Subject: Welding manipulator for long seams

We equip the halls of steel fabricators, and we need a column and boom welding manipulator for submerged arc welding of beams and tanks. We would take twelve a year. We aim at 90,000 euros each, complete with track and power source.

Seams are up to 16 m long. They lie 0.8 to 2.0 m above the floor and 0.75 to 1.4 m out from the track's centreline. The head should move along and across at about 2 m/min, and up and down at about 0.7 m/min. Its mount must carry 150 kg, so that heavier heads can follow later. The arc takes 800 A DC on 3 mm wire. Seams wander by up to 70 mm to either side of their line, and as much in height. The wire must follow by itself, within 1 mm. The operator must be able to tilt the torch by 40° to either side of plumb.

The halls are much alike. The bay is 24 m long, with 4 m of clear height. On the floor you may fix things in a strip 300 mm wide, because roller beds lie on its working side and a trench on the other. Steel posts stand along the wall every 2.85 m, with their faces 1.64 m from the track's centreline, and you may bolt to them. A walkway 0.7 m wide must stay free along the wall. On the working side, nothing may reach further than 2.5 m from the track's centreline. Power is 400 V three-phase, fused at 80 A, from a festoon that ends at the machine.

The air carries flux dust, and there is spatter near the arc. People work beside the boom. If whatever carries it breaks, it must not drop by more than 100 mm.

**Design reasoning**

**A narrow strip of floor and a long boom**

I start with tipping. The rated load is 150 kg on the head's mount, which is 1.49 m from the track's centreline when the head is fully out. I estimate 125 kg for the head at 1.65 m, and 225 kg for saddle and boom at 0.65 m. Together that is 2.2 + 2.0 + 1.4 = 5.6 kN m.

Two flat tracks 60 mm wide would fit in the 300 mm strip at a gauge of 240 mm. The loaded machine weighs about 2.0 t, so it resists with 2000 × 9.81 × 0.12 = 2.4 kN m. The power source, centred 0.13 m behind the column's axis, adds 0.5 kN m. It would tip. Ballast 0.6 m behind the column's axis would have to weigh 2700 / (9.81 × 0.72) = 380 kg only to balance it, with nothing in hand for a knock. So I use one floor rail for the weight, and a beam on the wall posts for the moment. The two guides are 3.19 m apart in height, so each takes 5.6 / 3.19 = 1.8 kN sideways.

The wall beam is an IPE 360 lying flat. Its flanges then stand as two upright tracks with four rollers between them, and its strong direction faces the load. Eight struts carry it, one at each post.

For the reach across, I compare a boom that slides through the saddle with a fixed boom that carries a trolley. The sliding boom's tail would come out to about 0.65 m behind the track's centreline. With a low seam, that is at chest height and among the supply cables. I choose the fixed boom, since only the head then moves.

**Twelve a year**

At this volume and price, patterns and moulds don't pay. The frame is laser-cut plate and sawn tube, welded, then drilled and tapped in jigs. The main parts of carriage, column, saddle and boom are S355, and most of the rest is S235. Apart from its holes, the frame is machined only at the guideways, after welding: the column's guide bars are ground, and the seats of the boom's rails and the trolley's blocks are milled. Rails, racks, rollers, gearmotors and chains come from catalogues. The price also keeps the torch tilt manual, and lets travel and traverse share one gearmotor type.

**Along the rail**

The carriage is a welded box 1560 mm long and 160 mm wide. Two 250 mm wheels run in line on crane rail S20. Four rollers grip the rail's head sideways, and claws reach under it.

Rolling resistance at 3 percent is 2000 × 9.81 × 0.03 = 590 N. A 90 W motor at 3300 rpm gives 0.26 N m. Through 312:1, at 40 percent efficiency and on a pinion of 30 mm pitch radius, that makes about 1.1 kN. One motor would do. I fit two, as a reserve for slag on the rail and drag from the festoon. They hang in parallel on one drive channel, so they share the load. The worms hold the carriage, so it needs no brake. The pinions stand 0.4 mm off full mesh, because the side rollers have 0.3 mm of play.

**Up and down**

A lifting screw 1.5 m long would have to be covered against flux. I use two 12B chains instead, from the saddle over sprockets to a counterweight inside the column. The counterweight is a bar 160 mm square and 900 mm long: 160 × 160 × 900 × 7.85e-6 = 181 kg. With its eye and the 1500 mm stroke, it takes up 2455 of the column's 2510 mm.

Saddle, boom, head and load come to 500 kg, so the hoist lifts (500 - 181) × 9.81 = 3.1 kN. Its 0.18 kW motor gives 1.95 N m at 880 rpm. Through 600:1, at 40 percent and on a sprocket radius of 76 mm, that is 6.2 kN. Without the counterweight the load would be 4.9 kN, which is 80 percent of that instead of half. One chain alone, at 29 kN, has a factor of 5.9 on the full weight.

The column is a tube 200 × 200 × 10. Its size comes from the counterweight, since 5.6 kN m bends it to only about 12 N/mm². Eight rollers, 390 mm apart in height, guide the saddle on two bars of C45. I estimate 6.5 kN on the worst one, to be confirmed against the supplier's rating.

The chains pull on a pawl and so hold it clear of a toothed strip. If they go slack, a spring throws it in. The teeth have a pitch of 60 mm and cover the whole stroke.

**Out along the boom**

The boom is a tube 150 × 250 × 8. Its side takes two profile rails 170 mm apart, with the rack between them. At the root, load, head and the boom itself make about 1.8 + 1.7 + 1.0 = 4.5 kN m, on a section modulus of 418 cm³: 11 N/mm². Head and load bend the tip by about 0.2 mm. The load hangs 185 mm outside the rails, which puts 1470 × 0.185 / 0.17 = 1.6 kN on each rail, nearly all of it on the inner block. One travel gearmotor drives the trolley.

**Following the seam**

Two like slides, one across and one upright, carry the torch by ±90 mm. Their plates are milled aluminium, so that the motors move less mass. The moving parts weigh about 35 kg, and flux and leads add up to 10 kg, which makes 440 N. A 45 W motor through 20:1 and a ball screw of 5 mm lead is rated at 1800 N, for which it takes 2.4 A. The tracker board limits it to 1.6 A, to keep the driver chips cool, and that still gives 1800 × 1.6 / 2.4 = 1200 N. A finger sensor reads the seam to 0.1 mm. Covers and skirts shield screw and rails from flux.

The plate that carries the wire feed is live. A phenolic boss 75 mm long insulates it from the slides and serves as the face of the tilt clamp. It also holds the feed motor clear of the slides. The clamp's stud is keyed in the arm, so tilting can't loosen it. The feed motor has its own phenolic flange and roll hub, and glass-epoxy sleeves round its screws.

**Power and cables**

The source draws 49,000 / (1.73 × 400) = 71 A. The festoon ends at an arm behind the column, and a lockable 100 A switch cuts off the whole machine. Two welding cables rise along the saddle and pass through an energy chain to the torch. The control cable hangs in a loop that follows the lift, then runs through a hoop over the boom. The cabinet stands beside the column. A towed stand on its own wheel carries a second feed unit. It is parked until a pair of welding cables is moved over to it.

**Putting it together**

Sole plates, rail, rack and wall beam come first. The machine is run in at the open end, before the last end stop is welded on. The column gets its counterweight and hoist before it is bolted to the carriage. Then come saddle, chains, boom, head, cabinet, source and stand. To change the chains, one bar through the column props the counterweight and another props the saddle. The counterweight's anchors are reached through a plugged hand hole.

**Check against the brief**

- Seam length: met, 18 m of travel. The runway is 21 m long.
- Seam position: met with the torch plumb, missed with it tilted. With the slides centred, the wire's tip reaches 0.72 to 2.22 m high and 0.68 to 1.58 m out. A tilt of 40° shifts the tip by 442 × sin 40° = 284 mm and lifts it by 103 mm, so the nearest or the furthest seams, and any below 0.83 m, are then out of reach. Before release, the torch must tilt on an insulated curved guide centred on the wire's tip, instead of on the boss. Whether the head then clears source, saddle, control panel and cables, and what the guide costs, has to be worked out.
- Speeds: met, 1.99 m/min along and across, 0.70 m/min up and down.
- 150 kg: to be tested. Boom, column and hoist carry it by the sums above.
- 800 A on 3 mm wire: the source is rated for it, but for what duty isn't shown. A 16 m seam takes 16 / 1.99 = 8 minutes even at full speed, so the supplier has to confirm 800 A without a pause. How warm the two 120 mm² cables get in the energy chain, at 800 / 240 = 3.3 A/mm², is to be tested. The source's 71 A leaves 9 A of the supply, so the 16 A service socket can't be fully used while welding at full power. Its breaker must give way to a smaller one, sized for what the drives leave.
- Seam wander: met, 85 mm each way before the end switches stop a slide. Holding 1 mm: to be tested. At the slide motors' rated 2.4 A, I estimate their driver chips at 183 °C against a limit of 150. At the 1.6 A that the board allows, they make (1.6 / 2.4)² = 44 percent of that heat. With air of 50 °C in the box, they then reach 50 + 133 × 0.44 = 109 °C.
- Tilt: met, 45° each way.
- Floor strip: met, 248 mm.
- Working side: met, 2.29 m with the eye screen swung straight out. Height: met, 3.56 m at the wire reel with the boom fully up.
- Walkway: met by the rigid parts, which end 0.76 m behind the centreline and leave 0.88 m, or 0.81 m while the cabinet's door swings open. Behind the source, the welding cables must still be tied to the mains and return cables, which don't move with the lift, so that their slack can't be pushed out into the walkway.
- Drop: to be tested for broken chains, since the boom also falls while the pawl swings in. Missed for a broken drive: if the worm wheel or the sprockets' key failed, the counterweight would keep the chains taut and the pawl out. Before release, the saddle needs a second pawl, which an overspeed trip throws in however taut the chains are. Its drop has to be worked out, and tested with the full load and with the hoist's shaft set free.
- Flux dust and spatter: to be tested. The boxes have seals, the rail blocks wipers and the trolley a spatter shield, but slots of 17 mm stay open beside the slides' covers, where the table passes. How much flux gets in there decides whether they need wipers too.
- Price: not costed. Sawn and laser-cut parts, catalogue drives and the hand-set tilt serve it.

The model doesn't yet have the changes needed before release: it still tilts the torch on the boss, and it lacks the second pawl and its overspeed trip, the ties behind the source and the socket's smaller breaker.

design.py (build123d, millimetres) builds the pieces and their assembly, and ends with product, the parts list, where each made piece names the folder of its shop programs. Its other words: bodies: what moves as one, the first standing still; joins: how the copies of a body hold; joints: a tree, each at 0 in the pose drawn; stops: copies that meet at the end of a range; couples: gears, screws, belts and cables; springs: their two ends; cables: drawn only; order: each copy with the way it comes from, and how far; show: about six seconds of the product at work; stands: false if it is held, hung or bolted down; mounted: what a wall, door or bench holds; yearly: how many are made in a year; spec: the ratings, loads, sizes and flows of such a product; drives: what moves each axis; tools: tool points with their payload; unit: two parts of one bought reducer or screw. Part 1 of 6:

FILE: design.py
"""Wall-guided column and boom welding manipulator for submerged arc welding of beams and tanks.

X runs along the rail, the boom points to -Y, Z is up; the column stands on the origin.
"""
import contextlib
import itertools
import math

from build123d import *


def grid(xs, ys):
    return [(x, y) for x in xs for y in ys]


def row(count, pitch, middle=0):
    return [middle + (k - (count - 1) / 2) * pitch for k in range(count)]


def both(size):
    return (-size, size)


def polar(radius, angle, centre=(0, 0)):
    return (centre[0] + radius * math.cos(math.radians(angle)), centre[1] + radius * math.sin(math.radians(angle)))


# ---- Standard parts
CLEAR = {3: 3.4, 4: 4.5, 5: 5.5, 6: 6.6, 8: 9, 10: 11, 12: 13.5, 16: 17.5, 20: 22}  # ISO 273 medium
HEX_HEAD = {5: (8, 3.5), 6: (10, 4), 8: (13, 5.3), 10: (16, 6.4), 12: (18, 7.5), 16: (24, 10), 20: (30, 12.5)}
CAP_HEAD = {3: 5.5, 4: 7, 5: 8.5, 6: 10, 8: 13, 10: 16, 12: 18, 16: 24}
BUTTON_HEAD = {4: (7.6, 2.2), 5: (9.5, 2.75), 6: (10.5, 3.3)}
CONE_M5 = 11.2  # ISO 10642
PLAY = 0.05  # under a roller that its eccentric stud sets
RIB_GRIP = 0.03  # of a tube plug's ribs, as they lie bent in the tube

# ---- Runway: seven bays of floor rail and rack, and the wall beam
TRAVEL = (-100, 17900)
MODULE, PINION_TEETH, PINION_W, BACKLASH = 3, 20, 26, 0.3
PITCH = math.pi * MODULE
PINION_R = MODULE * PINION_TEETH / 2
BAYS, BAY_TEETH = 7, 318
BAY = BAY_TEETH * PITCH
TRACK_X = -120 * PITCH
BAY_X = [TRACK_X + (k + 0.5) * BAY for k in range(BAYS)]
SOLE_L, SOLE_Y, SOLE_T = 2995, (-110, 130), 15
ANCHOR_AT = grid(row(4, 800), (-88,))
RAIL_H, RAIL_HEAD, RAIL_FOOT = 100, 44, 82  # DIN 5901 S20
RAIL_TOP = SOLE_T + RAIL_H
CLIP_X, CLIP_Y, CLIP_H = row(4, 980), 58, 22
RACK_W, RACK_BACK, RACK_HOLE, RACK_SINK = 30, 26, 9, 9  # module 3 rack, 30 x 29
RACK_Y, RACK_SCREW_X = 95, row(12, 260)  # set from the rail's head with a gauge
IPE_360, IPE_160, IPE_120 = (360, 170, 12.7, 8, 18), (160, 82, 7.4, 5, 9), (120, 64, 6.3, 4.4, 7)  # depth, width, flange, web, root
BEAM_W, BEAM_H, BEAM_FLANGE = IPE_360[:3]  # it lies flat
BEAM_HOLES, END_BRACKET_Y = grid((373, 448), (108, 150)), (-460, 180)
BEAM_Z, BEAMS = 3260, 3
BEAM_L = BAYS * BAY / BEAMS
WALL_Y, WALL_PLATE, WALL_PLATE_T, WALL_BOLTS = 1640, (180, 400), 20, grid(both(60), both(160))
STRUT_X = [-520 + 2850 * k for k in range(8)]
BUFFER_L, BUFFER_Z, END_STOP_T = 40, 205, 20

# ---- Carriage
CAR_L, CAR_W, CAR_Z, CAR_TOP = 1520, 160, 140, 375
CAR_SIDE_T, CAR_TOP_T, CAR_END_T = 12, 10, 20
WHEEL_D, WHEEL_W, WHEEL_X = 250, 60, 600
WHEEL_Z = RAIL_TOP + WHEEL_D / 2
AXLE_D, AXLE_SEAT, AXLE_COLLAR = 40, 45, 52
WHEEL_KEY, WHEEL_KEY_SINK, WHEEL_KEYWAY = (14, 9, 50), 5.5, 3.8  # DIN 6885 A
UNIT_D, UNIT_T, UNIT_PILOT, UNIT_RING, GRUB_Z, GRUB_TURNS = 145, 9, (100, 10), (-8, 41.2), 33, (0, 120)  # UCFC208
UNIT_SEAT = UNIT_PILOT[0] + 0.4
UNIT_HOLES = [polar(60, 45 + 90 * k) for k in range(4)]
ROLLER_D, ROLLER_W, ROLLER_SEAT, ROLLER_PLATE_T = 52, 24, 24, 20  # KRE 52
SHELF_X, SHELF_L, SHELF_Z = CAR_L / 2 + CAR_END_T, 100, 120
RAIL_PLAY, BEAM_PLAY = 0.3, 2  # for the scatter of the rolled rail and beam
SIDE_ROLLER_AT = grid((35,), both(RAIL_HEAD / 2 + ROLLER_D / 2 + RAIL_PLAY))
CLAW_T, CLAW_BOLT_Y = 12, (36, 66)
CHEEK_T, CHEEK_TOP = 10, 331
HITCH_T, HITCH_AT = 15, grid((78,), both(45))
BUMPER_T = 10
PAD, PAD_CORNER, PAD_T = (500, 380), 90, 20
FOOT_BOLTS = grid(both(60), both(160)) + grid(both(190), both(105))
GUSSET_X, GUSSET_T = 150, 12
RISER, RISER_X = 150, (-880, -330)
SKID_W, SKID_T, SKID_X, SKID_Y = 120, 20, (-875, -375), (-260, 520)
COVER_X, COVER_Y, COVER_T = (520, 750), (-80, 110), 12
SOCKET_AT, SOCKET_HOLES = (-310, 320), grid(both(30), (-30,))
DRIVE_X = (-31 * PITCH, 48 * PITCH)
MESH_PLAY, SHIM_T = 0.4, 2  # the pinions stand off by more than the side rollers' play, and are set by their shims
DRIVE_Y = RACK_Y + RACK_BACK + PINION_R + MESH_PLAY
BRACKET_L, BRACKET_T, BRACKET_Z, BRACKET_LEGS = 140, 10, 56, (120, 200)
BRACKET_BOLTS = grid(both(45), (180, 235))
GEAR_BOX, GEAR_DEEP, GEAR_SHAFT, GEAR_SEAT = 90, 70, 20, 21  # worm gearmotor of the travel, traverse and feed
GEAR_HOLES, GEAR_MOTOR, GEAR_WINDOW = grid(both(33), both(33)), (25, -40), 68
RECESS, END_WASHER = (28, 6), (27, 2)  # in pinions and feed roll, for the screw that holds them on
SHAFT_END = GEAR_SEAT + PINION_W - RECESS[1] - 0.2
EARTH_AT, EARTH_LUG_L = (250, 330), 26
SENSOR_H, SENSOR_HOLES = 46, grid((0,), both(27))
TRAVEL_SENSOR_X, TRAVEL_SENSOR_Z = 720, 200

# ---- Power source
SOURCE_X, SOURCE_Y, SOURCE_Z = (-910, -340), (-217, 483), (678, 1546)
SKID_TOP = CAR_TOP + RISER + SKID_T
SOURCE_BOLT_Y = (-150, 416)

# ---- Column and hoist
COLUMN, COLUMN_WALL, COLUMN_L, FOOT_T = 200, 10, 2510, 20
COLUMN_Z = CAR_TOP + PAD_T + FOOT_T
GUIDE_W, GUIDE_T, GUIDE_EDGE, GUIDE_TRACK, GUIDE_STOCK = 69.5, 29.5, 144, 34, 0.5  # bar 70 x 30, ground on the welded column
GUIDE_Y = -COLUMN / 2 - GUIDE_T
RATCHET_Z, RATCHET_PITCH, RATCHET_TEETH, RATCHET_ROOT, RATCHET_TIP, RATCHET_T = 770, 60, 35, 8, 22, 20
HEAD_PLATE_X, HEAD_PLATE_Y, HEAD_PLATE_T = (-290, 200), (-210, 205), 20
HOIST_FLOOR = COLUMN_Z + COLUMN_L + HEAD_PLATE_T
CHAIN_PITCH, CHAIN_ROLLER, SPROCKET_TEETH, CHAIN_X = 19.05, 12.07, 25, 24  # ISO 606 12B-1
SPROCKET_R = CHAIN_PITCH / 2 / math.sin(math.pi / SPROCKET_TEETH)
HOIST_Y, HOIST_Z, HOIST_X = -76, 3130, 130
HOIST_BOLTS = grid((120, 180), (-160, 40))
KEY = (12, 8, 100)  # DIN 6885 A
UPRIGHT_X, UPRIGHT_T, UPRIGHT_Y = -80, 20, (-160, 100)
UPRIGHT_SEAT = UNIT_PILOT[0] + 3  # the unit finds its place on the gearbox's shaft, and is then bolted tight
GUARD_AT, GUARD_W, GUARD_REACH, GUARD_H, GUARD_LIP, GUARD_T = (5, HOIST_Y), 120, 102, 280, 30, 3
GUARD_SCREWS = grid(both(40), (-GUARD_REACH - 19,))
UPPER_Z = BEAM_Z + 2
UPPER_REACH = BEAM_W / 2 - BEAM_FLANGE - ROLLER_D / 2
UPPER_ROLLER_AT = grid((-155, 25), (PLAY - UPPER_REACH, UPPER_REACH - BEAM_PLAY))  # the boom leans on the front pair
UPPER_BOLTS = grid((UPRIGHT_X + UPRIGHT_T / 2,), (-120, -30, 60))
WEIGHT, WEIGHT_L, WEIGHT_Z, WEIGHT_EYE = 160, 900, 720, 35
BUTTON_AT, BUTTON_PIN, BUTTON_PLAY = [(45, 60), (-45, WEIGHT_L - 60)], 20, 2  # beside the tube's seam; the buttons are faced to leave this play in each column as welded
HAND_HOLE, BOLT_HOLE, HAND_HOLE_Z = 90, 40, 2865  # to the chains' anchors on the raised counterweight, and in line with their bolt
TRANSIT_D, TRANSIT_AT = 21, [(-45, 1920), (57, 885)]  # for two bars, under the counterweight and under the saddle, that leave the chains slack
ANCHOR_W, ANCHOR_L = 28, 45
ARM, ARM_L, ARM_Z = 40, 660, 2370
HOIST_CABLE, HOIST_CABLE_X, CLIP_Z, CLIP_ARM, CLIP_T = 11, 60, row(4, 660, 1640), 28, 2.5
INLET_Y, INLET_HOLES = 690, grid((0,), both(45))
ARM_PAD_Y, ARM_PAD_T, RETURN_Y, RETURN_HOLES = (520, 760), 10, 570, grid((0,), both(22))
INLET_Z = ARM_Z - ARM / 2 - ARM_PAD_T
MAIN_BOX, MAIN_Z, MAIN_HOLES, COLUMN_LUG = (180, 300, 130), 1530, grid((0,), both(120)), 50  # main switch

# ---- Saddle
LIFT = (-1215, 285)
SADDLE_Z, SADDLE_H, SADDLE_W, SADDLE_T, SADDLE_Y = 2305, 490, 370, 20, -204
SADDLE_IN, SADDLE_BACK = 150.2, 18
SADDLE_BOLT_X, SADDLE_BOLT_Z = SADDLE_IN + SADDLE_T / 2, row(8, 60)
SADDLE_ROLLER_AT = grid((GUIDE_Y - ROLLER_D / 2 - PLAY, -COLUMN / 2 - GUIDE_STOCK + ROLLER_D / 2 + PLAY), both(195))
WEAR_PAD_SINK = 1.5  # of the screws under its face
WEAR_PAD_CONE = CONE_M5 + 2 * WEAR_PAD_SINK
WEAR_PAD_T, WEAR_PAD_AT, WEAR_PAD_SCREWS = 6, grid((GUIDE_Y + GUIDE_T / 2,), both(115)), grid((0,), both(25))
SIDE_COVER_X, SIDE_COVER_T, SIDE_COVER_Z = 210, 2, both(100)
RIB_X, RIB_T = (45, 110), 15
STOP_X, STOP, STOP_L = 57, (30, 40), 55
STOP_Z = (SADDLE_Z - SADDLE_H / 2 + LIFT[0] - STOP[1] / 2, SADDLE_Z + SADDLE_H / 2 + LIFT[1] + STOP[1] / 2)
LIFT_SENSOR_Y, LIFT_SENSOR_Z = -10, (850, 2830)
PAWL_Y, PAWL_Z, PAWL_T, PAWL_PIN = -140, 110, 20, 16
PAWL_EYE, PAWL_NOSE, PAWL_BACK, PAWL_SPRING_Z = (HOIST_Y - SPROCKET_R - PAWL_Y, 52), (12, -85), -14, -45
PAWL_SWING = math.degrees(math.asin((-COLUMN / 2 - RATCHET_ROOT - PAWL_Y) / math.hypot(*PAWL_NOSE)) - math.atan(PAWL_NOSE[0] / -PAWL_NOSE[1]))
PAWL_GAP = PAWL_Y + PAWL_BACK - SADDLE_Y
LUG_X, LUG_T = PAWL_T / 2 + 0.5, 12
ARCH_X, ARCH_W, ARCH_T, ARCH_R, ARCH_Z, ARCH_RISE, ARCH_BEND, ARCH_TAIL = 237, 50, 8, 225, 2440, 220, 150, 185
ARCH_Y = SADDLE_BACK + SIDE_COVER_T
ARCH_LEG, ARCH_LEG_Z = (50, 30), (1640, 2500)
LEG_GUSSET, LEG_GUSSET_Z = (70, 300, 6), 1690

# ---- Boom
BOOM_W, BOOM_H, BOOM_WALL, BOOM_L, BOOM_Z = 150, 250, 8, 1536, 2385
ROOT, ROOT_T, ROOT_BOLTS = (260, 320), 20, grid(both(105), row(4, 85))
BOOM_Y = SADDLE_Y - SADDLE_T - ROOT_T
BOOM_TIP, BOOM_TOP, CAP_T = BOOM_Y - BOOM_L, BOOM_Z + BOOM_H / 2, 8
BOOM_SEAM = 730  # two lengths are butt-welded here
TRAVERSE = (-20, 880)
WAY_L, WAY_Y, WAY_Z, WAY_PAD, WAY_HOLES = 1320, -1110, both(85), (40, 15), row(17, 80)
WAY_SHOULDER = 3
WAY_X = -BOOM_W / 2 - WAY_PAD[1]
GUIDE_30 = dict(w=28, h=26, top=45, gap=6, block=(97, 60), holes=40, screw=8, deep=12, sink=12)  # profile rail 30
GUIDE_15 = dict(w=15, h=15, top=28, gap=4.3, block=(61, 34), holes=26, screw=4, deep=5, sink=5.3)  # profile rail 15
HEAD_Y = -1570
BOOM_RACK_TEETH, BOOM_RACK_Z, BOOM_RACK_BAR = 120, 2336, 25
BOOM_RACK_Y = HEAD_Y + 110 * PITCH
BOOM_RACK_HOLES = [85 + 240 * k for k in range(5)]
DOG, DOG_AT = (40, 30, 28), (-40, -1620)
BOOM_STOP, BOOM_BUFFER, BOOM_BUFFER_Z = (30, 25, 30), (25, 20), 17
BOOM_STOP_Y = [DOG_AT[1] + end + side * (DOG[1] / 2 + BOOM_BUFFER[1] + BOOM_STOP[1] / 2) for end, side in zip(TRAVERSE, both(1))]
END_SWITCH, END_SWITCH_HOLES, SWITCH_LEAD = (18, 25), grid(both(15), (0,)), 5  # it trips that far ahead of the buffer
FLAG, FLAG_X = (20, 30, 6), 5
BOOM_SWITCH_Y = [DOG_AT[1] + end + side * (FLAG[1] / 2 - SWITCH_LEAD) for end, side in zip(TRAVERSE, both(1))]
DUCT_X, DUCT_Y, DUCT_H, DUCT_T = (32, 75), (-1470, -400), 90, 3
WINDOW, WINDOW_Y = (130, 50), row(4, 246, -1021)
STRAP, STRAP_Y, STRAP_SCREWS = (96, 70, 4), row(4, 246, -898), grid(both(25), both(20))
BIN, BIN_Z, BIN_SCREWS = (210, 140, 120), (2215, 2390), grid(both(50), (95,))
HOOP_D, HOOP_R, HOOP_Y, HOOP_Z, HOOP_RISE, HOOP_BEND, HOOP_TAIL, HOOP_WAY = 34, 400, -329, 2335, 465, 100, 200, 244
HOOP_X = BOOM_W / 2 + HOOP_D / 2
LANE_X, LANE_Z, LINK, LINK_R, LINK_HOLES = -215, 2300, (80, 40), 100, grid(both(34), (0,))  # energy chain of the welding cables
TROUGH_W, TROUGH_Y, TROUGH_H, TROUGH_T, STAY, STAY_Y, STAY_SCREWS = 100, (-820, -340), 45, 5, (100, 20), -395, grid(row(3, 25), both(38))
TURN_T, TURN_CLIP_AT, FIXED_END_Y = 8, (-341, -840), TROUGH_Y[0] - LINK[1] / 2

# ---- Head carriage
TROLLEY_SEAT, TROLLEY_SEAT_W = 1.5, 64  # milled for the blocks after welding
TROLLEY_X, TROLLEY_T = WAY_X - GUIDE_30["top"] + TROLLEY_SEAT, 15
TROLLEY_Y, TROLLEY_Z, BLOCK_Y = (-1750, -1400), (2260, 2750), both(120)
TRAVERSE_Z = BOOM_RACK_Z + RACK_BACK + PINION_R
TROLLEY_PINION = (0, TRAVERSE_Z - BOOM_Z)
MOVING_END_Y, LINK_SHELF, LINK_SHELF_Z = TROLLEY_Y[1] - LINK[1] / 2, (115, 60, 8), LANE_Z + 2 * LINK_R + LINK[1]
DECK_X, DECK_Y, DECK_Z, DECK_T = 25, (-1950, -1560), 2543, 12
TUBE, TUBE_X, TUBE_Y, STUB_L, STOOL_H, STOOL_L = 100, (-420, 117), -1865, 125, 50, 140
TUBE_Z = DECK_Z + DECK_T + STOOL_H + TUBE / 2
BAR_X, BAR_T, POST_AT, POST_D, POST_Z = (85, 115), 25, (120, -1510), 34, (2405, 3118)
REEL_D, REEL_W, REEL_BORE, COIL_D, SPINDLE_BLOCK = 270, 100, 51, 205, (45, 80)
REEL_Z = POST_Z[1] + SPINDLE_BLOCK[0] / 2
JUNCTION, JUNCTION_AT, JUNCTION_HOLES = 90, (-1615, DECK_Z + DECK_T - BAR_T / 2), grid(both(30), (0,))
CANOPY_X, CANOPY_Y, CANOPY_T, CANOPY_SCREW_Y = (-290, 30), (-1700, -1330), 3, (-1660, -1550, -1440)
SHIELD_X, SHIELD_Z, SHIELD_T = (-350, -135), (2640, 2750), 6
OUTRIGGER, OUTRIGGER_L, OUTRIGGER_T, SLIDE_Y, SLIDE_Z = 120, 125, 15, -1470, 2620
MAST_D, MAST_X, MAST_Z, SLEEVE, SLEEVE_WALL, SLEEVE_L = 40, -390, (2310, 3090), 50, 4.5, 90
MAST_PIN, MAST_PIN_Z = 10, both(28)
MAST_OFF = SLEEVE_WALL + MAST_D / 2
MAST_Y = TUBE_Y - TUBE / 2 - MAST_OFF
SCREEN, SCREEN_Z, SCREEN_WAY, SCREEN_T, GLASS, GLASS_AT = (300, 205), 2705, -43, 3, (150, 105), (200, 110)
COLLAR_D, COLLAR_H, COLLAR_Z, SCREEN_ARM_T = 60, 25, SCREEN_Z + SCREEN[1], 8
PANEL_X, PANEL_H, PANEL_T, PANEL_Z, PANEL_TURN = (-235, 215), 200, 5, 2360, 26
DEVICE_DEEP = {"Potentiometer": 32, "Pilot lamp": 22, "Push button": 40, "Emergency stop": 45, "Panel meter": 43}  # behind the lid
BOX_DEEP, BOX_T, TRACKER_BOX, WELD_BOX = 82, 2, (-155, 160), (95, 240)  # (middle, width)
GLAND_Y, TRACKER_GLANDS, WELD_GLANDS = -70, row(4, 33, TRACKER_BOX[0]), row(3, 50, WELD_BOX[0])
PANEL_GLANDS = grid(TRACKER_GLANDS + WELD_GLANDS, (GLAND_Y,))
STRIP_AT, STRIP_HOLES, STRIP_H, STRIP_POLES = (WELD_BOX[0], 7), grid(both(68), (0,)), 14, row(24, 5)
RIM_SEAL = (8, 3, 2)  # wide, thick, squeezed
KNOB_AT, LAMP_AT = grid((-52, 0, 42), (-35,)), grid((45,), (30, 70))
WELD_KNOB_AT, PUSH_AT = grid(row(3, 50, -25), (-50,)), grid(row(4, 45), (65,))  # volts, wire speed, travel speed; start, stop, wire up, wire down
ESTOP_AT, METER_AT = (80, -35), grid(both(40), (22,))
BOARD_PLUGS = grid(row(4, -27.5), (-35,))  # supply, two slide motors, sensor
BOARD, BOARD_T, BOARD_AT, BOARD_HOLES, BOARD_POST = (110, 100), 1.6, (TRACKER_BOX[0], 12), grid(both(50), both(45)), 10
NECK_L, LAMP_PLATE_T, LAMP_SLIDE_HOLES = 14, 8, grid(both(30), (0,))

# ---- The two servo slides (x along the stroke, z from the base up)
STROKE = both(90)
BASE, TABLE, END, RAIL_SEAT = (350, 130, 16), (130, 126, 47), (20, 85), 15  # the rails lie in grooves
COVER_WAY, SLIDE_COVER_W, SLIDE_COVER_SCREWS = (98, 6), 96, both(38)  # the table reaches round the cover by two ribs
SLIDE_RAIL_L, SLIDE_RAIL_Y, SLIDE_RAIL_HOLES, SLIDE_BLOCK_X = 340, both(43), row(6, 60), both(34)
RAIL_GROOVE = GUIDE_15["w"] + 0.04
TABLE_Z = RAIL_SEAT + GUIDE_15["top"]
SLIDE_H, SCREW_Z = TABLE_Z + TABLE[2], TABLE_Z + 20
BASE_BOLTS, TABLE_BOLTS, BASE_SINK, TABLE_SINK = grid(both(56), both(34)), grid(both(34), both(56)), 7.5, 16
TABLE_SCREWS = [(x + dx, y + dy) for x, y in grid(SLIDE_BLOCK_X, SLIDE_RAIL_Y) for dx, dy in grid(both(GUIDE_15["holes"] / 2), both(GUIDE_15["holes"] / 2))]
SCREW_D, LEAD, NUT_D, NUT_HOLES = 16, 5, 28, [polar(19, 45 + 90 * k) for k in range(4)]  # DIN 69051 ball screw 16 x 5
END_X, END_SEAT, END_SEAT_D = BASE[0] / 2, 15.9, 32
END_SCREWS, SLIDE_MOTOR_HOLES, SLIDE_BUFFER_AT = grid(row(3, 55), (BASE[2] / 2,)), grid(both(26), both(12)), (-48, SCREW_Z)
DOWEL, END_DOWELS, END_WAY = (8, 20), grid(both(27.5), (BASE[2] / 2,)), (15, 23)
SLIDE_SWITCH_AT = grid(both(TABLE[0] / 2 + STROKE[1] - SWITCH_LEAD), (-12,))
SKIRT_T, SKIRT_SCREW_Z, SPACER, SPACER_T, SERVO_DEEP = 2, (28, 45), (70, 38), 12, 45

# ---- Welding head (x toward the boom's tip, y up, z away from the boom)
TORCH_ARM_T, TILT_AT, TILT, BOSS_D, BOSS_L, BOSS_PIN, INSULATOR_T = 15, (90, -240), both(45), 90, 75, 30, 5  # the boss keeps the feed motor clear of the slide
STUD_D, STUD_FLAT, STUD_HEAD, STUD_SHORT = 20, 8, (46, 6), 2  # keyed in the arm
FEEDER_T, WIRE_D, WIRE_Z, FEED_D = 12, 3, 35, 50
STUD_L, STUD_KEY, STUD_TAP, STUD_BORE = INSULATOR_T + FEEDER_T + BOSS_L + TORCH_ARM_T - STUD_SHORT, TORCH_ARM_T + 1, 34, STUD_D + 0.5
FEED_AT = (-25.5, -130)
MOTOR_FLANGE_T, SLEEVE_COLLAR, HUB_D, HUB_LIP, HUB_SCREW_Z = 4, 3, 38, 3, 8  # these insulate the motor from plate and wire
FEED_GROOVE_Z, HUB_KEYWAY = WIRE_Z + MOTOR_FLANGE_T - GEAR_SEAT, (6, GEAR_SHAFT / 2 + 2.5)  # wide, and the middle of its round end
WIRE_GUIDE, WIRE_GUIDE_Y, GUIDE_POST, GUIDE_POST_Y = (10, 4), (-110, 56), (20, 12), (-60, 45)
GROOVE_ANGLE, GROOVE_FLOOR = 40, 1  # the V wedges the wire, which trebles the grip
LEVER_AT, LEVER_W, LEVER_T, LEVER_L, LEVER_OPEN = (38, -178), 20, 15, 122, 2
LEVER_PIN_D, LEVER_PIN_L, LEVER_PIN_THREAD_L = 10, 16, 13  # ISO 7379 shoulder screw 10 x 16, M8
LEVER_GAP = (LEVER_PIN_L - LEVER_T) / 2  # end play on each side of the lever, whose faces stay as rolled
PRESS_D, PRESS_BITE = 30, 0.6  # the wire lifts the roll by the bite, and the lever off its stop
PRESS_AT = (PRESS_D / 2 + WIRE_D / 2 - PRESS_BITE, FEED_AT[1])
LEVER_SPRING_Y, LEVER_SPRING_L, LEVER_STOP_Y = -66, 36, -108
LEVER_SPRING_D, LEVER_SPRING_WIRE = 14, 2.8  # 380 N, which is 890 N on the wire
CUP_T, CUP_SINK, CUP_SPIGOT, CUP_NUT, CUP_TRAVEL, KNOB_STUD = 14, 8, 14, 4, 8, 40  # the knob backs off by the travel to thread the wire, until the nut meets the post
STRAIGHTENER_Y, STRAIGHTENER_HOLES = 100, grid(both(24), both(30))
JAW, JAW_Y, JAW_BOLTS, JAW_SLIT, LUG_TURNS = (60, 44, 2 * (WIRE_Z - FEEDER_T)), -218, grid(both(21), (0,)), 1.6, (70, 35)
TORCH_D, TORCH_Y, WELD_CABLE = 20, (-385, -185), 22
FLUX_D, FLUX_BORE, HOSE_D, HOPPER_MOUTH = 20, 14, 26, -280
FLUX_PIPE = (80, 50, 35, 40)  # straight, radius, angle, straight
NOSE_Y, NOSE_W, NOSE_T, FLUX_Z, FINGER_Z = -320, 48, 20, 92, 140
HOPPER_AT, HOPPER_HOLES = (0, 45, 135), grid((104,), both(15))  # its mouth, so near the tilt axis that the hose keeps its length
HOPPER_BAR, HOPPER_EAR_Y = (30, 25, BOSS_L + HOPPER_AT[2] + 30), TILT_AT[1] + HOPPER_AT[1] - HOPPER_MOUTH

# ---- Control cabinet
CABINET_X, CABINET_Y, CABINET_Z, CABINET_T, CABINET_LIP, CABINET_END_T = (COLUMN / 2 + COLUMN_LUG, 660), (65, 320), (529, 1701), 2, 28, 4
CABINET_W, CABINET_D, CABINET_H = (b - a for a, b in (CABINET_X, CABINET_Y, CABINET_Z))
CABINET_MID = (sum(CABINET_X) / 2, sum(CABINET_Z) / 2)
CABINET_BOLT_Y, CABINET_BOLT_Z, CABINET_POST, CABINET_POST_T = 98, (620, 1620), 40, 5
DOOR_LAP, DOOR_DEEP, DOOR_SEAL, DOOR_SWING = 5, 20, (20, 6, 4), 120  # its rim laps over the shell; seal: wide, thick, squeezed
HINGE_D, HINGE_L, HINGE_PIN, HINGE_Z, LATCH_AT, LATCH_NECK = 14, 80, 8, both(450), grid((50 - CABINET_W / 2,), both(380)), 22
GLAND_AT, LIMIT_GLAND, ROOF_GLAND, ROOF_LIMIT_GLAND = grid(row(4, 100), (150, 210)) + [(0, 180), (100, 180)], 6, (-105, 180), (-150, 180)
INSERT_WAYS, CONTROL_CABLE = [polar(4, 90 * k) for k in range(4)], 18
DOOR_STOP, DOOR_RESET, DOOR_EARTH = (0, 400), (0, 300), (120, -400)
DIN_SIZES = {"Circuit breaker": (3, 17.5, 85, 75), "Motor protector": (3, 15, 90, 80), "Safety relay": (4, 11, 100, 110), "Main contactor": (4, 11, 77, 88),  # poles, pitch, height, depth
             "Power supply": (5, 13, 125, 120), "Relay": (2, 11, 78, 70), "Lift contactor": (4, 11, 58, 60), "Terminal row": (32, 8, 100, 70), "Socket breaker": (4, 17.5, 85, 75)}
BATTEN, BATTEN_Z, CHASSIS, CHASSIS_T = (420, 20, 15), both(460), (420, 960), 5
CHASSIS_SCREWS, EARTH_STUD = grid(both(190), BATTEN_Z), (-165, BATTEN_Z[0])
DIN_L, DIN_Z, DIN_SCREW_X, TRUNK_Z = 380, (380, 200, -395), both(180), (290, 110, -310)
INVERTER_AT, DC_DRIVE_AT, TRANSFORMER_AT, CONTROLLER_AT, UNIT_SCREW = (-144, -30), grid((0, 120), (-30,)), (-96, -220), (108, -220), 92
ISOLATOR_AT, ISOLATOR_HOLES, GROMMET = (200, 1365), grid((0,), both(50)), 30
HATCH, HATCH_AT, HATCH_SCREWS = (90, 230), (215, 1565), grid(both(36), both(105))
CHISEL_AT, CHISEL_L, CHISEL_BEVEL, CHISEL_EYE, PEG_D, PEG_L = (322, 1635), 405, 30, 17, 10, 12

# ---- Towed stand with the side head
LOW_X, TRAILER_W, LOW_Z, LOW_T = (833, 1442), 480, CHEEK_TOP + HITCH_T, 10
HIGH_X, HIGH_Z, HIGH_T = (926, 1590), 587, 12
FORK_X, FORK_W, FORK_Z, FORK_T = (1165, 1481), 146, (141, 245), 10
CASTOR_D, CASTOR_W, CASTOR_X, AXLE_CAP_T = 210, 60, 1358, 4
CASTOR_SEAT = 46.98  # N7, for two bearings 6204
CASTOR_Z = RAIL_TOP + CASTOR_D / 2
PEDESTAL, PEDESTAL_X, LEG, LEG_AT = 160, 1230, 40, (1416, -214)
CHANNEL, CHANNEL_X, CHANNEL_L, CROWN_T = (200, 75, 8), (1045, 1482), 764, 12
STAND_Z = HIGH_Z + HIGH_T
CROWN_Z = STAND_Z + CHANNEL_L
SLIDEWAY, SLIDEWAY_Z = (40, 12, 460), (890, 840)
CURTAIN, CURTAIN_X, CURTAIN_SCREW_X = (225, 740, 3), 1255, row(3, 85)
SHELF2_X, SHELF2_Y, SHELF2_T = (1010, 1210), (-60, 520), 10
FEED_UNIT_X, FEED_UNIT_BOLTS = 1110, grid(both(70), (160, 495))
TERMINAL_BOX_Z, TERMINAL_BOX_HOLES, TERMINAL_GLANDS = 1070, grid(both(40), (0,)), grid((0,), both(25))
PENDANT_Z, PENDANT_PEG, HANDLE_AT, HANDLE = 1320, 30, (1005, 1215), (8, 200, 40, 15)  # rod, length, reach, radius


# ---- Features that many pieces share; each works on the part or sketch that is being built
LOW = (Align.CENTER, Align.CENTER, Align.MIN)


def block(xs, ys, zs, mode=Mode.ADD):
    with Locations((sum(xs) / 2, sum(ys) / 2, sum(zs) / 2)):
        Box(abs(xs[1] - xs[0]), abs(ys[1] - ys[0]), abs(zs[1] - zs[0]), mode=mode)


def rod(d, start, end, mode=Mode.ADD):
    way = Vector(end) - Vector(start)
    with Locations(Plane(start, z_dir=way)):
        Cylinder(d / 2, way.length, align=LOW, mode=mode)


def disc(d, z0, z1, at=(0, 0), mode=Mode.ADD):
    with Locations((*at, min(z0, z1))):
        Cylinder(d / 2, abs(z1 - z0), align=LOW, mode=mode)


def holes(d, points, face=Plane.XY, depth=None):
    """Through holes, or holes of that depth from the face."""
    with Locations(*[face.location * Pos(*point) for point in points]):
        Hole(d / 2, depth)


def span(xs, ys, radius=0, mode=Mode.ADD):
    with Locations((sum(xs) / 2, sum(ys) / 2)):
        if radius:
            RectangleRounded(abs(xs[1] - xs[0]), abs(ys[1] - ys[0]), radius, mode=mode)
        else:
            Rectangle(abs(xs[1] - xs[0]), abs(ys[1] - ys[0]), mode=mode)


def outline(*points, mode=Mode.ADD):
    Polygon(*points, align=None, mode=mode)


def mirrored(half):
    """A whole outline from its half on +x."""
    return [*half, *[(-x, y) for x, y in reversed(half) if x]]


def moved(points, by):
    return [(x + by[0], y + by[1]) for x, y in points]


def hollow_section(w, h, wall, radius):
    RectangleRounded(w, h, radius)
    RectangleRounded(w - 2 * wall, h - 2 * wall, radius - wall, mode=Mode.SUBTRACT)


def bent(line, t, radius):
    """The section of a sheet, t thick, to the left of the line, with that inner radius at each bend."""
    line = [Vector(point) for point in line]
    left = [(b - a).normalized().rotate(Axis.Z, 90) for a, b in zip(line, line[1:])]
    other = [point + (a + b) * (t / (1 + a.dot(b))) for point, a, b in zip(line, [left[0], *left], [*left, left[-1]])]
    with BuildSketch() as section:
        outline(*[(point.X, point.Y) for point in line + other[::-1]])
        for k in range(1, len(line) - 1):
            outer, inner = (line[k], other[k]) if left[k - 1].cross(left[k]).Z > 0 else (other[k], line[k])
            fillet(section.vertices().sort_by_distance(inner)[0], radius)
            fillet(section.vertices().sort_by_distance(outer)[0], radius + t)
    return section.sketch


def plate(xs, ys, t, radius=0):
    """A rectangular blank on z = 0."""
    with BuildPart() as blank:
        with BuildSketch():
            span(xs, ys, radius)
        extrude(amount=t)
    return blank.part


def profile_plate(points, t):
    with BuildPart() as blank:
        with BuildSketch():
            outline(*points)
        extrude(amount=t)
    return blank.part


def box_tube(w, h, wall, length):
    """A length of hollow section along z."""
    with BuildPart() as tube:
        with BuildSketch():
            hollow_section(w, h, wall, 1.5 * wall)
        extrude(amount=length)
    return tube.part


def sleeve(d, bore, length):
    with BuildPart() as tube:
        disc(d, 0, length)
        Hole(bore / 2)
    return tube.part


def turned(*points):
    """A round piece from its half section, as (radius, z)."""
    with BuildPart() as piece:
        with BuildSketch(Plane.XZ):
            outline(*points)
        revolve(axis=Axis.Z)
    return piece.part


def flat(z):
    """Looking down: x, y; the normal is +z."""
    return Plane.XY.offset(z)


def under(z):
    """Looking up: x, -y; the normal is -z."""
    return Plane((0, 0, z), x_dir=(1, 0, 0), z_dir=(0, 0, -1))


def front(y):
    """x, z; the normal is -y."""
    return Plane.XZ.offset(-y)


def back(y):
    """-x, z; the normal is +y."""
    return Plane((0, y, 0), x_dir=(-1, 0, 0), z_dir=(0, 1, 0))


def right(x):
    """y, z; the normal is +x."""
    return Plane.YZ.offset(x)


def left(x):
    """-y, z; the normal is -x."""
    return Plane((x, 0, 0), x_dir=(0, -1, 0), z_dir=(-1, 0, 0))


def flipped(points):
    """The same points as seen from the other side of an upright plate."""
    return [(-u, v) for u, v in points]


def on(face, *point):
    return face.location * Pos(*point)


# ---- Standard parts
def hexagon(across, z0, z1):
    """A hexagon with its corners chamfered."""
    corner = across / math.sqrt(3)
    with BuildPart() as head:
        with BuildSketch(flat(z0)):
            RegularPolygon(corner, 6)
        extrude(amount=z1 - z0)
        add(turned((0, z0), (corner + 1, z0), (corner + 1, z1 - 0.6 * (corner + 1 - 0.47 * across)), (0.47 * across, z1), (0, z1)), mode=Mode.INTERSECT)
    return head.part


def socket(across, top, deep):
    with BuildPart() as key:
        with BuildSketch(flat(top)):
            RegularPolygon(across / math.sqrt(3), 6)
        extrude(amount=-deep)
    return key.part


def make_bolt(d, length):
    across, high = HEX_HEAD[d]
    with BuildPart() as bolt:
        add(hexagon(across, 0, high))
        disc(d, -length, 0)
    return bolt.part


def make_cap_screw(d, length):
    with BuildPart() as screw:
        disc(CAP_HEAD[d], 0, d)
        disc(d, -length, 0)
        add(socket(0.8 * d, d, 0.55 * d), mode=Mode.SUBTRACT)
    return screw.part


def make_button_screw(d, length):
    head, high = BUTTON_HEAD[d]
    with BuildPart() as screw:
        add(turned((0, -length), (d / 2, -length), (d / 2, 0), (head / 2, 0), (head / 2, 0.15 * high), (0.45 * head, 0.4 * high), (0.2 * head, high), (0, high)))
        add(socket(0.6 * d, high, 0.6 * high), mode=Mode.SUBTRACT)
    return screw.part


def make_countersunk_screw(d, length):
    with BuildPart() as screw:
        add(turned((0, -length), (d / 2, -length), (d / 2, -0.62 * d), (1.12 * d, 0), (0, 0)))
        add(socket(0.6 * d, 0, 0.4 * d), mode=Mode.SUBTRACT)
    return screw.part


def make_set_screw(d, length):
    with BuildPart() as screw:
        add(turned((0, -length), (0.425 * d, -length), (d / 2, 0.075 * d - length), (d / 2, 0), (0, 0)))
        add(socket(d / 2, 0, 0.5 * d), mode=Mode.SUBTRACT)
    return screw.part


def make_nut(d, high):
    with BuildPart() as nut:
        add(hexagon(HEX_HEAD[d][0], 0, high))
        Hole(d / 2)
    return nut.part


def make_stop_nut(d, high):
    """ISO 7040: the nylon ring stands on the hexagon."""
    across = HEX_HEAD[d][0]
    with BuildPart() as nut:
        add(hexagon(across, 0, high))
        with Locations((0, 0, high)):
            Cone(0.47 * across, 0.4 * across, 0.3 * d, align=LOW)
        Hole(d / 2)
    return nut.part


def make_shoulder_screw(d, length, thread, thread_l):
    """ISO 7379."""
    with BuildPart() as screw:
        disc(1.55 * d, 0, 0.7 * d)
        disc(d - 0.04, -length, 0)
        disc(thread, -length - thread_l, -length)
        add(socket(d / 2, 0.7 * d, 0.4 * d), mode=Mode.SUBTRACT)
    return screw.part


def make_standoff(d, length, stud):
    """Hexagon standoff, male below and female above."""
    with BuildPart() as post:
        with BuildSketch():
            RegularPolygon((1.5 * d + 1) / math.sqrt(3), 6)
        extrude(amount=length)
        disc(d, -stud, 0)
        holes(d, [(0, 0)], flat(length), min(length - 3, 12))
    return post.part


def make_inner_ring(bore, shoulder, width):
    return sleeve(shoulder, bore, width)


def make_outer_ring(shoulder, d, width):
    return sleeve(d, shoulder + 0.2, width)


def make_key(wide, high, length):
    with BuildPart() as key:
        with BuildSketch():
            SlotOverall(length, wide)
        extrude(amount=high)
    return key.part


def make_dowel():
    r, length = DOWEL[0] / 2, DOWEL[1]
    return turned((0, 0), (0.8 * r, 0), (r, 0.2 * r), (r, length - 0.2 * r), (0.8 * r, length), (0, length))


def make_buffer(d, length, stud, stud_l):
    with BuildPart() as buffer:
        disc(d, 0, length)
        fillet(buffer.edges().sort_by(Axis.Z)[-1], d / 10)
        disc(stud, -stud_l, 0)
    return buffer.part


def make_gland(d, bore, ways=((0, 0),)):
    """For a metric thread of that size, 1.5 pitch."""
    r = d / 2
    with BuildPart() as gland:
        add(hexagon(1.2 * d, 0, 6))
        add(turned((0, -6), (r, -6), (r, 6), (1.15 * r, 6), (1.15 * r, 18), (0.9 * r, 23), (0, 23)))
        holes(bore, ways)
    return gland.part


def make_grommet():
    r, low = GROMMET / 2, -CABINET_T
    return turned((r - 3, low - 3), (r - 0.5, low - 3), (r + 1.2, low - 0.8), (r + 1.2, low), (r, low), (r, 0), (r + 3.5, 0), (r + 3.5, 2.2), (r - 3, 2.2))


def make_seal(w, h, wide, thick):
    """Self-adhesive strip, laid round a rim of that size."""
    with BuildPart() as seal:
        with BuildSketch():
            RectangleRounded(w, h, 3)
            Rectangle(w - 2 * wide, h - 2 * wide, mode=Mode.SUBTRACT)
        extrude(amount=thick)
    return seal.part


def make_rolled_beam(size, length):
    """Along x, its web level, lying on z = 0."""
    deep, wide, flange, web, root = size
    inner, low, high = deep / 2 - flange, (wide - web) / 2, (wide + web) / 2
    with BuildPart() as beam:
        with BuildSketch(Plane.YZ) as section:
            outline(*mirrored([(inner, low), (inner, 0), (deep / 2, 0), (deep / 2, wide), (inner, wide), (inner, high)]))
            fillet([v for v in section.vertices() if 1 < v.Y < wide - 1], root)
        extrude(amount=length)
    return beam.part


def make_tube_plug(d, head, way=0):
    """Ribbed, for a tube with a wall of 3; way: the bore for a cable."""
    r = d / 2 - 3
    ribs = [corner for z in (-11, -7, -3) for corner in ((r - 1, z - 1), (r + RIB_GRIP, z), (r + RIB_GRIP, z + 1), (r - 1, z + 1))]
    return turned((way / 2, -14), (r - 1, -14), *ribs, (r - 1, 0), (head / 2, 0), (head / 2, 4), (head / 2 - 2, 6), (way / 2, 6))


def make_leg_plug():
    w, h = (side / 2 for side in ARCH_LEG)
    with BuildPart() as plug:
        add(plate(both(w), both(h), 4, 4.5))
        add(plate(both(w - 3 + RIB_GRIP), both(h - 3 + RIB_GRIP), -12, 3))
        block(both(w - 5), both(h - 5), (-12, 0), mode=Mode.SUBTRACT)
    return plug.part


def clip_loops(d, count):
    """Where the cables lie in a clip, as (x, z)."""
    return [(CLIP_ARM + k * (d + 4), d / 2 + CLIP_T) for k in range(count)]


def make_cable_clip(d, screw, count):
    """Origin on the screw; the cables run along y, on +x."""
    loops = clip_loops(d, count)
    with BuildPart() as clip:
        add(plate((-9, loops[-1][0]), both(9), CLIP_T))
        for size, mode in ((d + 2 * CLIP_T, Mode.ADD), (d, Mode.SUBTRACT)):
            for x, z in loops:
                rod(size, (x, -9, z), (x, 9, z), mode)
        holes(CLEAR[screw], [(0, 0)])
    return clip.part


def make_hose_clip():
    # Drawn with the end of the hose that it squeezes on the spigot; the hose between the two ends is one of the cables
    with BuildPart() as clip:
        add(sleeve(HOSE_D, FLUX_D, 22))
        add(Pos(0, 0, 6) * sleeve(HOSE_D + 1.6, FLUX_D, 9))
        rod(8, (HOSE_D / 2 + 4.2, -10, 10.5), (HOSE_D / 2 + 4.2, 10, 10.5))  # worm screw
    return clip.part


def make_earth_lug():
    """For M6; the wire leaves along +x."""
    with BuildPart() as lug:
        disc(12, 0, 1.5)
        block((0, 14), both(2.5), (0, 1.5))
        rod(6, (12, 0, 3.2), (EARTH_LUG_L, 0, 3.2))
        holes(6.4, [(0, 0)])
    return lug.part


def make_roller_stud():
    """Stud track roller KRE 52: inner race, eccentric collar and M20 x 1.5 stud."""
    with BuildPart() as stud:
        add(turned((0, -41), (10, -41), (10, -18), (ROLLER_SEAT / 2 - 0.02, -18), (ROLLER_SEAT / 2 - 0.02, 0), (18, 0), (18, 2.9), (15, 2.9), (15, 22.7), (18, 22.7), (18, 25.6), (0, 25.6)))
        add(socket(10, 25.6, 6), mode=Mode.SUBTRACT)
    return stud.part


def make_roller_ring():
    r, top = ROLLER_D / 2, 0.8 + ROLLER_W
    return turned((18.2, 0.8), (r - 0.6, 0.8), (r, 1.4), (r, top - 0.6), (r - 0.6, top), (18.2, top), (18.2, 22.6), (15.04, 22.6), (15.04, 3), (18.2, 3))


def make_bearing_housing():
    """Round flanged unit UCFC208; its pilot lies below z = 0."""
    r, pilot, deep = UNIT_D / 2, UNIT_PILOT[0] / 2, UNIT_PILOT[1]
    with BuildPart() as housing:
        add(turned((26.2, -deep), (pilot, -deep), (pilot, 0), (r, 0), (r, UNIT_T - 2), (r - 2, UNIT_T), (47, UNIT_T), (43, 26), (26.2, 26), (26.2, 20.1), (33.04, 20.1), (33.04, 1.9), (26.2, 1.9)))
        holes(14, UNIT_HOLES)
        rod(7, (0, 40, 18), (0, 54, 18))  # grease nipple
    return housing.part


def make_bearing_insert():
    r, (z0, z1) = AXLE_D / 2, UNIT_RING
    with BuildPart() as insert:
        add(turned((r, z0), (25.9, z0), (25.9, 2), (33, 2), (33, 20), (25.9, 20), (25.9, z1), (r, z1)))
        for turn in GRUB_TURNS:
            rod(8, (0, 0, GRUB_Z), (*polar(30, turn), GRUB_Z), mode=Mode.SUBTRACT)
    return insert.part


def rail_section(size, play):
    w, h = size["w"] / 2 + play, size["h"]
    return mirrored([(w, -play), (w, 0.45 * h), (0.75 * w, 0.58 * h), (0.75 * w, 0.68 * h), (w, 0.8 * h), (w, h + play)])


def make_profile_rail(size, length, places):
    with BuildPart() as rail:
        with BuildSketch(Plane.YZ):
            outline(*rail_section(size, 0))
        extrude(amount=length / 2, both=True)
        with Locations(*[(x, 0, size["h"]) for x in places]):
            CounterBoreHole(CLEAR[size["screw"]] / 2, CAP_HEAD[size["screw"]] / 2 + 0.25, size["sink"])
    return rail.part


def block_holes(size):
    return grid(both(size["holes"] / 2), both(size["holes"] / 2))


def make_rail_block(size):
    length, width = size["block"]
    with BuildPart() as carriage:
        block(both(0.33 * length), both(width / 2), (size["gap"], size["top"]))
        block(both(length / 2), both(width / 2 - 0.5), (size["gap"], size["top"] - 1.5))  # end caps with wipers
        with BuildSketch(Plane.YZ):
            outline(*rail_section(size, 0.06))
        extrude(amount=length, both=True, mode=Mode.SUBTRACT)
        holes(size["screw"], block_holes(size), flat(size["top"]), size["deep"])
    return carriage.part


def make_rack(teeth, places):
    """Module 3, 20 degrees: along x from the middle of a gap, teeth toward +y."""
    lean = math.tan(math.radians(20))
    root, tip = RACK_BACK - 1.25 * MODULE, RACK_BACK + MODULE
    foot, crest = PITCH / 4 + 1.25 * MODULE * lean, PITCH / 4 - MODULE * lean
    flanks = [((k + 0.5) * PITCH + x, y) for k in range(teeth) for x, y in ((-foot, root), (-crest, tip), (crest, tip), (foot, root))]
    with BuildPart() as rack:
        with BuildSketch():
            outline((teeth * PITCH - 0.1, root), (teeth * PITCH - 0.1, 0), (0.1, 0), (0.1, root), *flanks)
        extrude(amount=RACK_W)
        with Locations(*[(x, RACK_HOLE, RACK_W) for x in places]):
            CounterBoreHole(CLEAR[8] / 2, 7, RACK_SINK)
    return rack.part


def make_gearmotor_case():
    """DC motor with tachometer on a worm gearbox; the face that seats is z = 0."""
    y, z = GEAR_MOTOR
    with BuildPart() as case:
        with BuildSketch():
            RectangleRounded(GEAR_BOX, GEAR_BOX, 8)
        extrude(amount=-GEAR_DEEP)
        rod(56, (41, y, z), (62, y, z))
        rod(76, (62, y, z), (200, y, z))
        rod(50, (200, y, z), (235, y, z))
        disc(54, -GEAR_DEEP - 3, -GEAR_DEEP)
        holes(CLEAR[8], GEAR_HOLES)
        disc(26.08, -60, 0, mode=Mode.SUBTRACT)
        disc(64, -50.1, -29.9, mode=Mode.SUBTRACT)  # room of the worm wheel
    return case.part


def make_gearmotor_shaft():
    with BuildPart() as shaft:
        disc(26, -59, GEAR_SEAT)
        disc(60, -50, -30)  # worm wheel
        disc(GEAR_SHAFT - 0.02, GEAR_SEAT, SHAFT_END)
        block((0, GEAR_SHAFT / 2 + 2.5), both(2.98), (GEAR_SEAT + 1, SHAFT_END - 1))  # DIN 6885 key 6 x 6
        holes(6, [(0, 0)], flat(SHAFT_END), 16)
    return shaft.part


def make_limit_switch():
    with BuildPart() as switch:
        add(plate(both(20), both(34), 8, 4))
        block(both(20), both(20), (8, SENSOR_H))
        chamfer(switch.edges().group_by(Axis.Z)[-1], 2)
        holes(CLEAR[5], SENSOR_HOLES)
    return switch.part


def make_end_switch():
    """It senses on its top."""
    w, high = END_SWITCH[0] / 2, END_SWITCH[1]
    with BuildPart() as switch:
        add(plate(both(20), both(w), 4, 3))
        block(both(w), both(w), (4, high))
        holes(CLEAR[4], END_SWITCH_HOLES)
    return switch.part


def make_chain_end():
    """End link of the energy chain, which runs along y; it grips the cables."""
    w, high = LINK[0] / 2, LINK[1]
    with BuildPart() as link:
        add(plate(both(w), both(high / 2), high, 3))
        block(both(w - 12), both(high), (6, high - 6), mode=Mode.SUBTRACT)
        holes(CLEAR[5], LINK_HOLES)
    return link.part


def make_enclosure(w, h, deep, fixings, d):
    """A lidded box on z = 0; its screws go in through pockets."""
    with BuildPart() as box:
        add(plate(both(w / 2), both(h / 2), deep - 8, 5))
        with BuildSketch(flat(deep - 8)):
            RectangleRounded(w + 2, h + 2, 6)
        extrude(amount=8)
        fillet(box.edges().group_by(Axis.Z)[-1], 2)
        holes(CAP_HEAD[d] + 2, fixings, flat(deep), deep - 5)
        holes(CLEAR[d], fixings)
    return box.part


def make_main_switch():
    w, h, deep = MAIN_BOX
    with BuildPart() as switch:
        add(make_enclosure(w, h, deep, MAIN_HOLES, 8))
        disc(66, deep, deep + 6)
        block(both(8), both(32), (deep + 6, deep + 34))
        holes(8, [(0, deep + 22)], right(0))  # for a padlock
    return switch.part

# ---- Runway
def make_sole_plate():
    with BuildPart() as sole:
        add(plate(both(SOLE_L / 2), SOLE_Y, SOLE_T))
        holes(12, grid(CLIP_X, both(CLIP_Y)))
        holes(8, grid(RACK_SCREW_X, (RACK_Y + RACK_HOLE,)))
        holes(18, ANCHOR_AT)  # for M16 floor anchors
    return sole.part


def make_rail():
    foot, head = RAIL_FOOT / 2, RAIL_HEAD / 2
    with BuildPart() as rail:
        with BuildSketch(Plane.YZ):
            outline(*mirrored([(foot, 0), (foot, 8), (28, 8), (5, 16), (5, 70), (head, 74), (head, RAIL_H - 4), (head - 4, RAIL_H)]))
        extrude(amount=(BAY - 1) / 2, both=True)
    return rail.part


def make_rail_clip():
    foot = RAIL_FOOT / 2
    with BuildPart() as clip:
        with BuildSketch(Plane.YZ):
            outline((29, 8), (foot, 8), (foot, 0), (76, 0), (76, CLIP_H), (35, CLIP_H), (29, 16))
        extrude(amount=25, both=True)
        holes(CLEAR[12], [(0, CLIP_Y)])
    return clip.part


def make_floor_rack():
    length = make_rack(BAY_TEETH, [BAY / 2 + x for x in RACK_SCREW_X]).solid()
    return Part(Compound([length.moved(Pos(k * BAY, 0, 0)) for k in range(BAYS)]).wrapped)


def make_end_stop():
    with BuildPart() as stop:
        with BuildSketch():
            outline(*mirrored([(0, RAIL_H + 5), (45, RAIL_H + 5), (45, 0), (85, 0), (85, 190), (45, 240), (0, 240)]))
        extrude(amount=END_STOP_T)
        holes(12, [(0, BUFFER_Z - SOLE_T)])
    return stop.part


def make_limit_flag():
    return plate(both(30), (0, 230), 8, 5)


def make_wall_beam():
    with BuildPart() as beam:
        add(make_rolled_beam(IPE_360, BEAM_L))
        holes(14, BEAM_HOLES, front(-BEAM_W / 2), 35)
    return beam.part


def make_wall_plate():
    with BuildPart() as foot:
        add(plate(*[both(size / 2) for size in WALL_PLATE], WALL_PLATE_T, 10))
        holes(18, WALL_BOLTS)  # for M16 bolts into the hall's steelwork
    return foot.part


# ---- Carriage
def carriage_side():
    """Origin at the floor, under the column."""
    with BuildPart() as side:
        add(plate(both(CAR_L / 2), (CAR_Z, CAR_TOP - CAR_TOP_T), CAR_SIDE_T))
        for x in both(WHEEL_X):
            holes(UNIT_SEAT, [(x, WHEEL_Z)])
            holes(12, moved(UNIT_HOLES, (x, WHEEL_Z)))
        holes(22, [SOCKET_AT])  # the socket's cable passes here
    return side.part


def make_front_side():
    with BuildPart() as side:
        add(carriage_side())
        holes(5, moved(SOCKET_HOLES, SOCKET_AT))
    return side.part


def make_rear_side():
    with BuildPart() as side:
        add(carriage_side())
        holes(10, [point for x in DRIVE_X for point in moved(BRACKET_BOLTS, (x, 0))])
        holes(5, [point for x in both(TRAVEL_SENSOR_X) for point in moved(SENSOR_HOLES, (x, TRAVEL_SENSOR_Z))])
        holes(6, [EARTH_AT])
    return side.part


def make_carriage_top():
    with BuildPart() as top:
        with BuildSketch():
            Rectangle(CAR_L, CAR_W)
            with Locations(*grid(both(WHEEL_X), (0,))):
                RectangleRounded(130, WHEEL_W + 20, 10, mode=Mode.SUBTRACT)  # over the wheels
        extrude(amount=CAR_TOP_T)
    return top.part


def make_carriage_bottom():
    return plate(both(WHEEL_X - WHEEL_D / 2 - 25), both(CAR_W / 2 - CAR_SIDE_T), CAR_TOP_T)


def make_carriage_end():
    return plate(both(CAR_W / 2), (0, CAR_TOP - SHELF_Z), CAR_END_T)


def make_roller_shelf():
    with BuildPart() as shelf:
        add(plate((0, SHELF_L), both(CAR_W / 2), ROLLER_PLATE_T))
        holes(ROLLER_SEAT, SIDE_ROLLER_AT)
        holes(10, [(side * y, ROLLER_PLATE_T / 2) for side in both(1) for y in CLAW_BOLT_Y], right(SHELF_L), 26)
    return shelf.part


def make_cheek():
    return plate((0, SHELF_L), (0, CHEEK_TOP - SHELF_Z - ROLLER_PLATE_T), CHEEK_T)


def make_hitch_plate():
    with BuildPart() as hitch:
        add(plate((0, SHELF_L), both(CAR_W / 2), HITCH_T))
        holes(12, HITCH_AT)
    return hitch.part


def make_bumper_plate():
    return plate(both(CAR_W / 2), both(30), BUMPER_T)


def make_claw():
    """Reaches under the rail's head; origin on the rail's middle, at the floor."""
    top, jaw = SHELF_Z + ROLLER_PLATE_T, RAIL_HEAD / 2 + 2
    with BuildPart() as claw:
        with BuildSketch() as shape:
            outline((10, 66), (50, 66), (CAR_W / 2, 105), (CAR_W / 2, top + 4), (jaw - 2, top + 4), (jaw - 2, RAIL_TOP + 3), (jaw, RAIL_TOP + 1), (jaw, 84.5), (10, 84.5))
        extrude(amount=CLAW_T)
        holes(CLEAR[10], grid(CLAW_BOLT_Y, (top - ROLLER_PLATE_T / 2,)))
    return claw.part


def foot_outline():
    (w, h), c = (size / 2 for size in PAD), PAD_CORNER
    return mirrored([(w - c, -h), (w, c - h), (w, h - c), (w - c, h)])


def make_column_pad():
    with BuildPart() as pad:
        add(profile_plate(foot_outline(), PAD_T))
        holes(20, FOOT_BOLTS)
    return pad.part


def make_pad_gusset():
    reach, high = PAD[1] / 2 - CAR_W / 2 - 5, CAR_TOP - CAR_Z - 5
    return profile_plate([(0, 0), (reach, 0), (reach, -15), (10, -high), (0, -high)], GUSSET_T)


def make_source_riser():
    return box_tube(RISER, RISER, 6, RISER_X[1] - RISER_X[0])


def make_skid():
    with BuildPart() as skid:
        add(plate(both(SKID_W / 2), SKID_Y, SKID_T))
        holes(12, grid((0,), SOURCE_BOLT_Y))
    return skid.part


def make_wheel_cover():
    return plate([x - WHEEL_X for x in COVER_X], COVER_Y, COVER_T, 8)
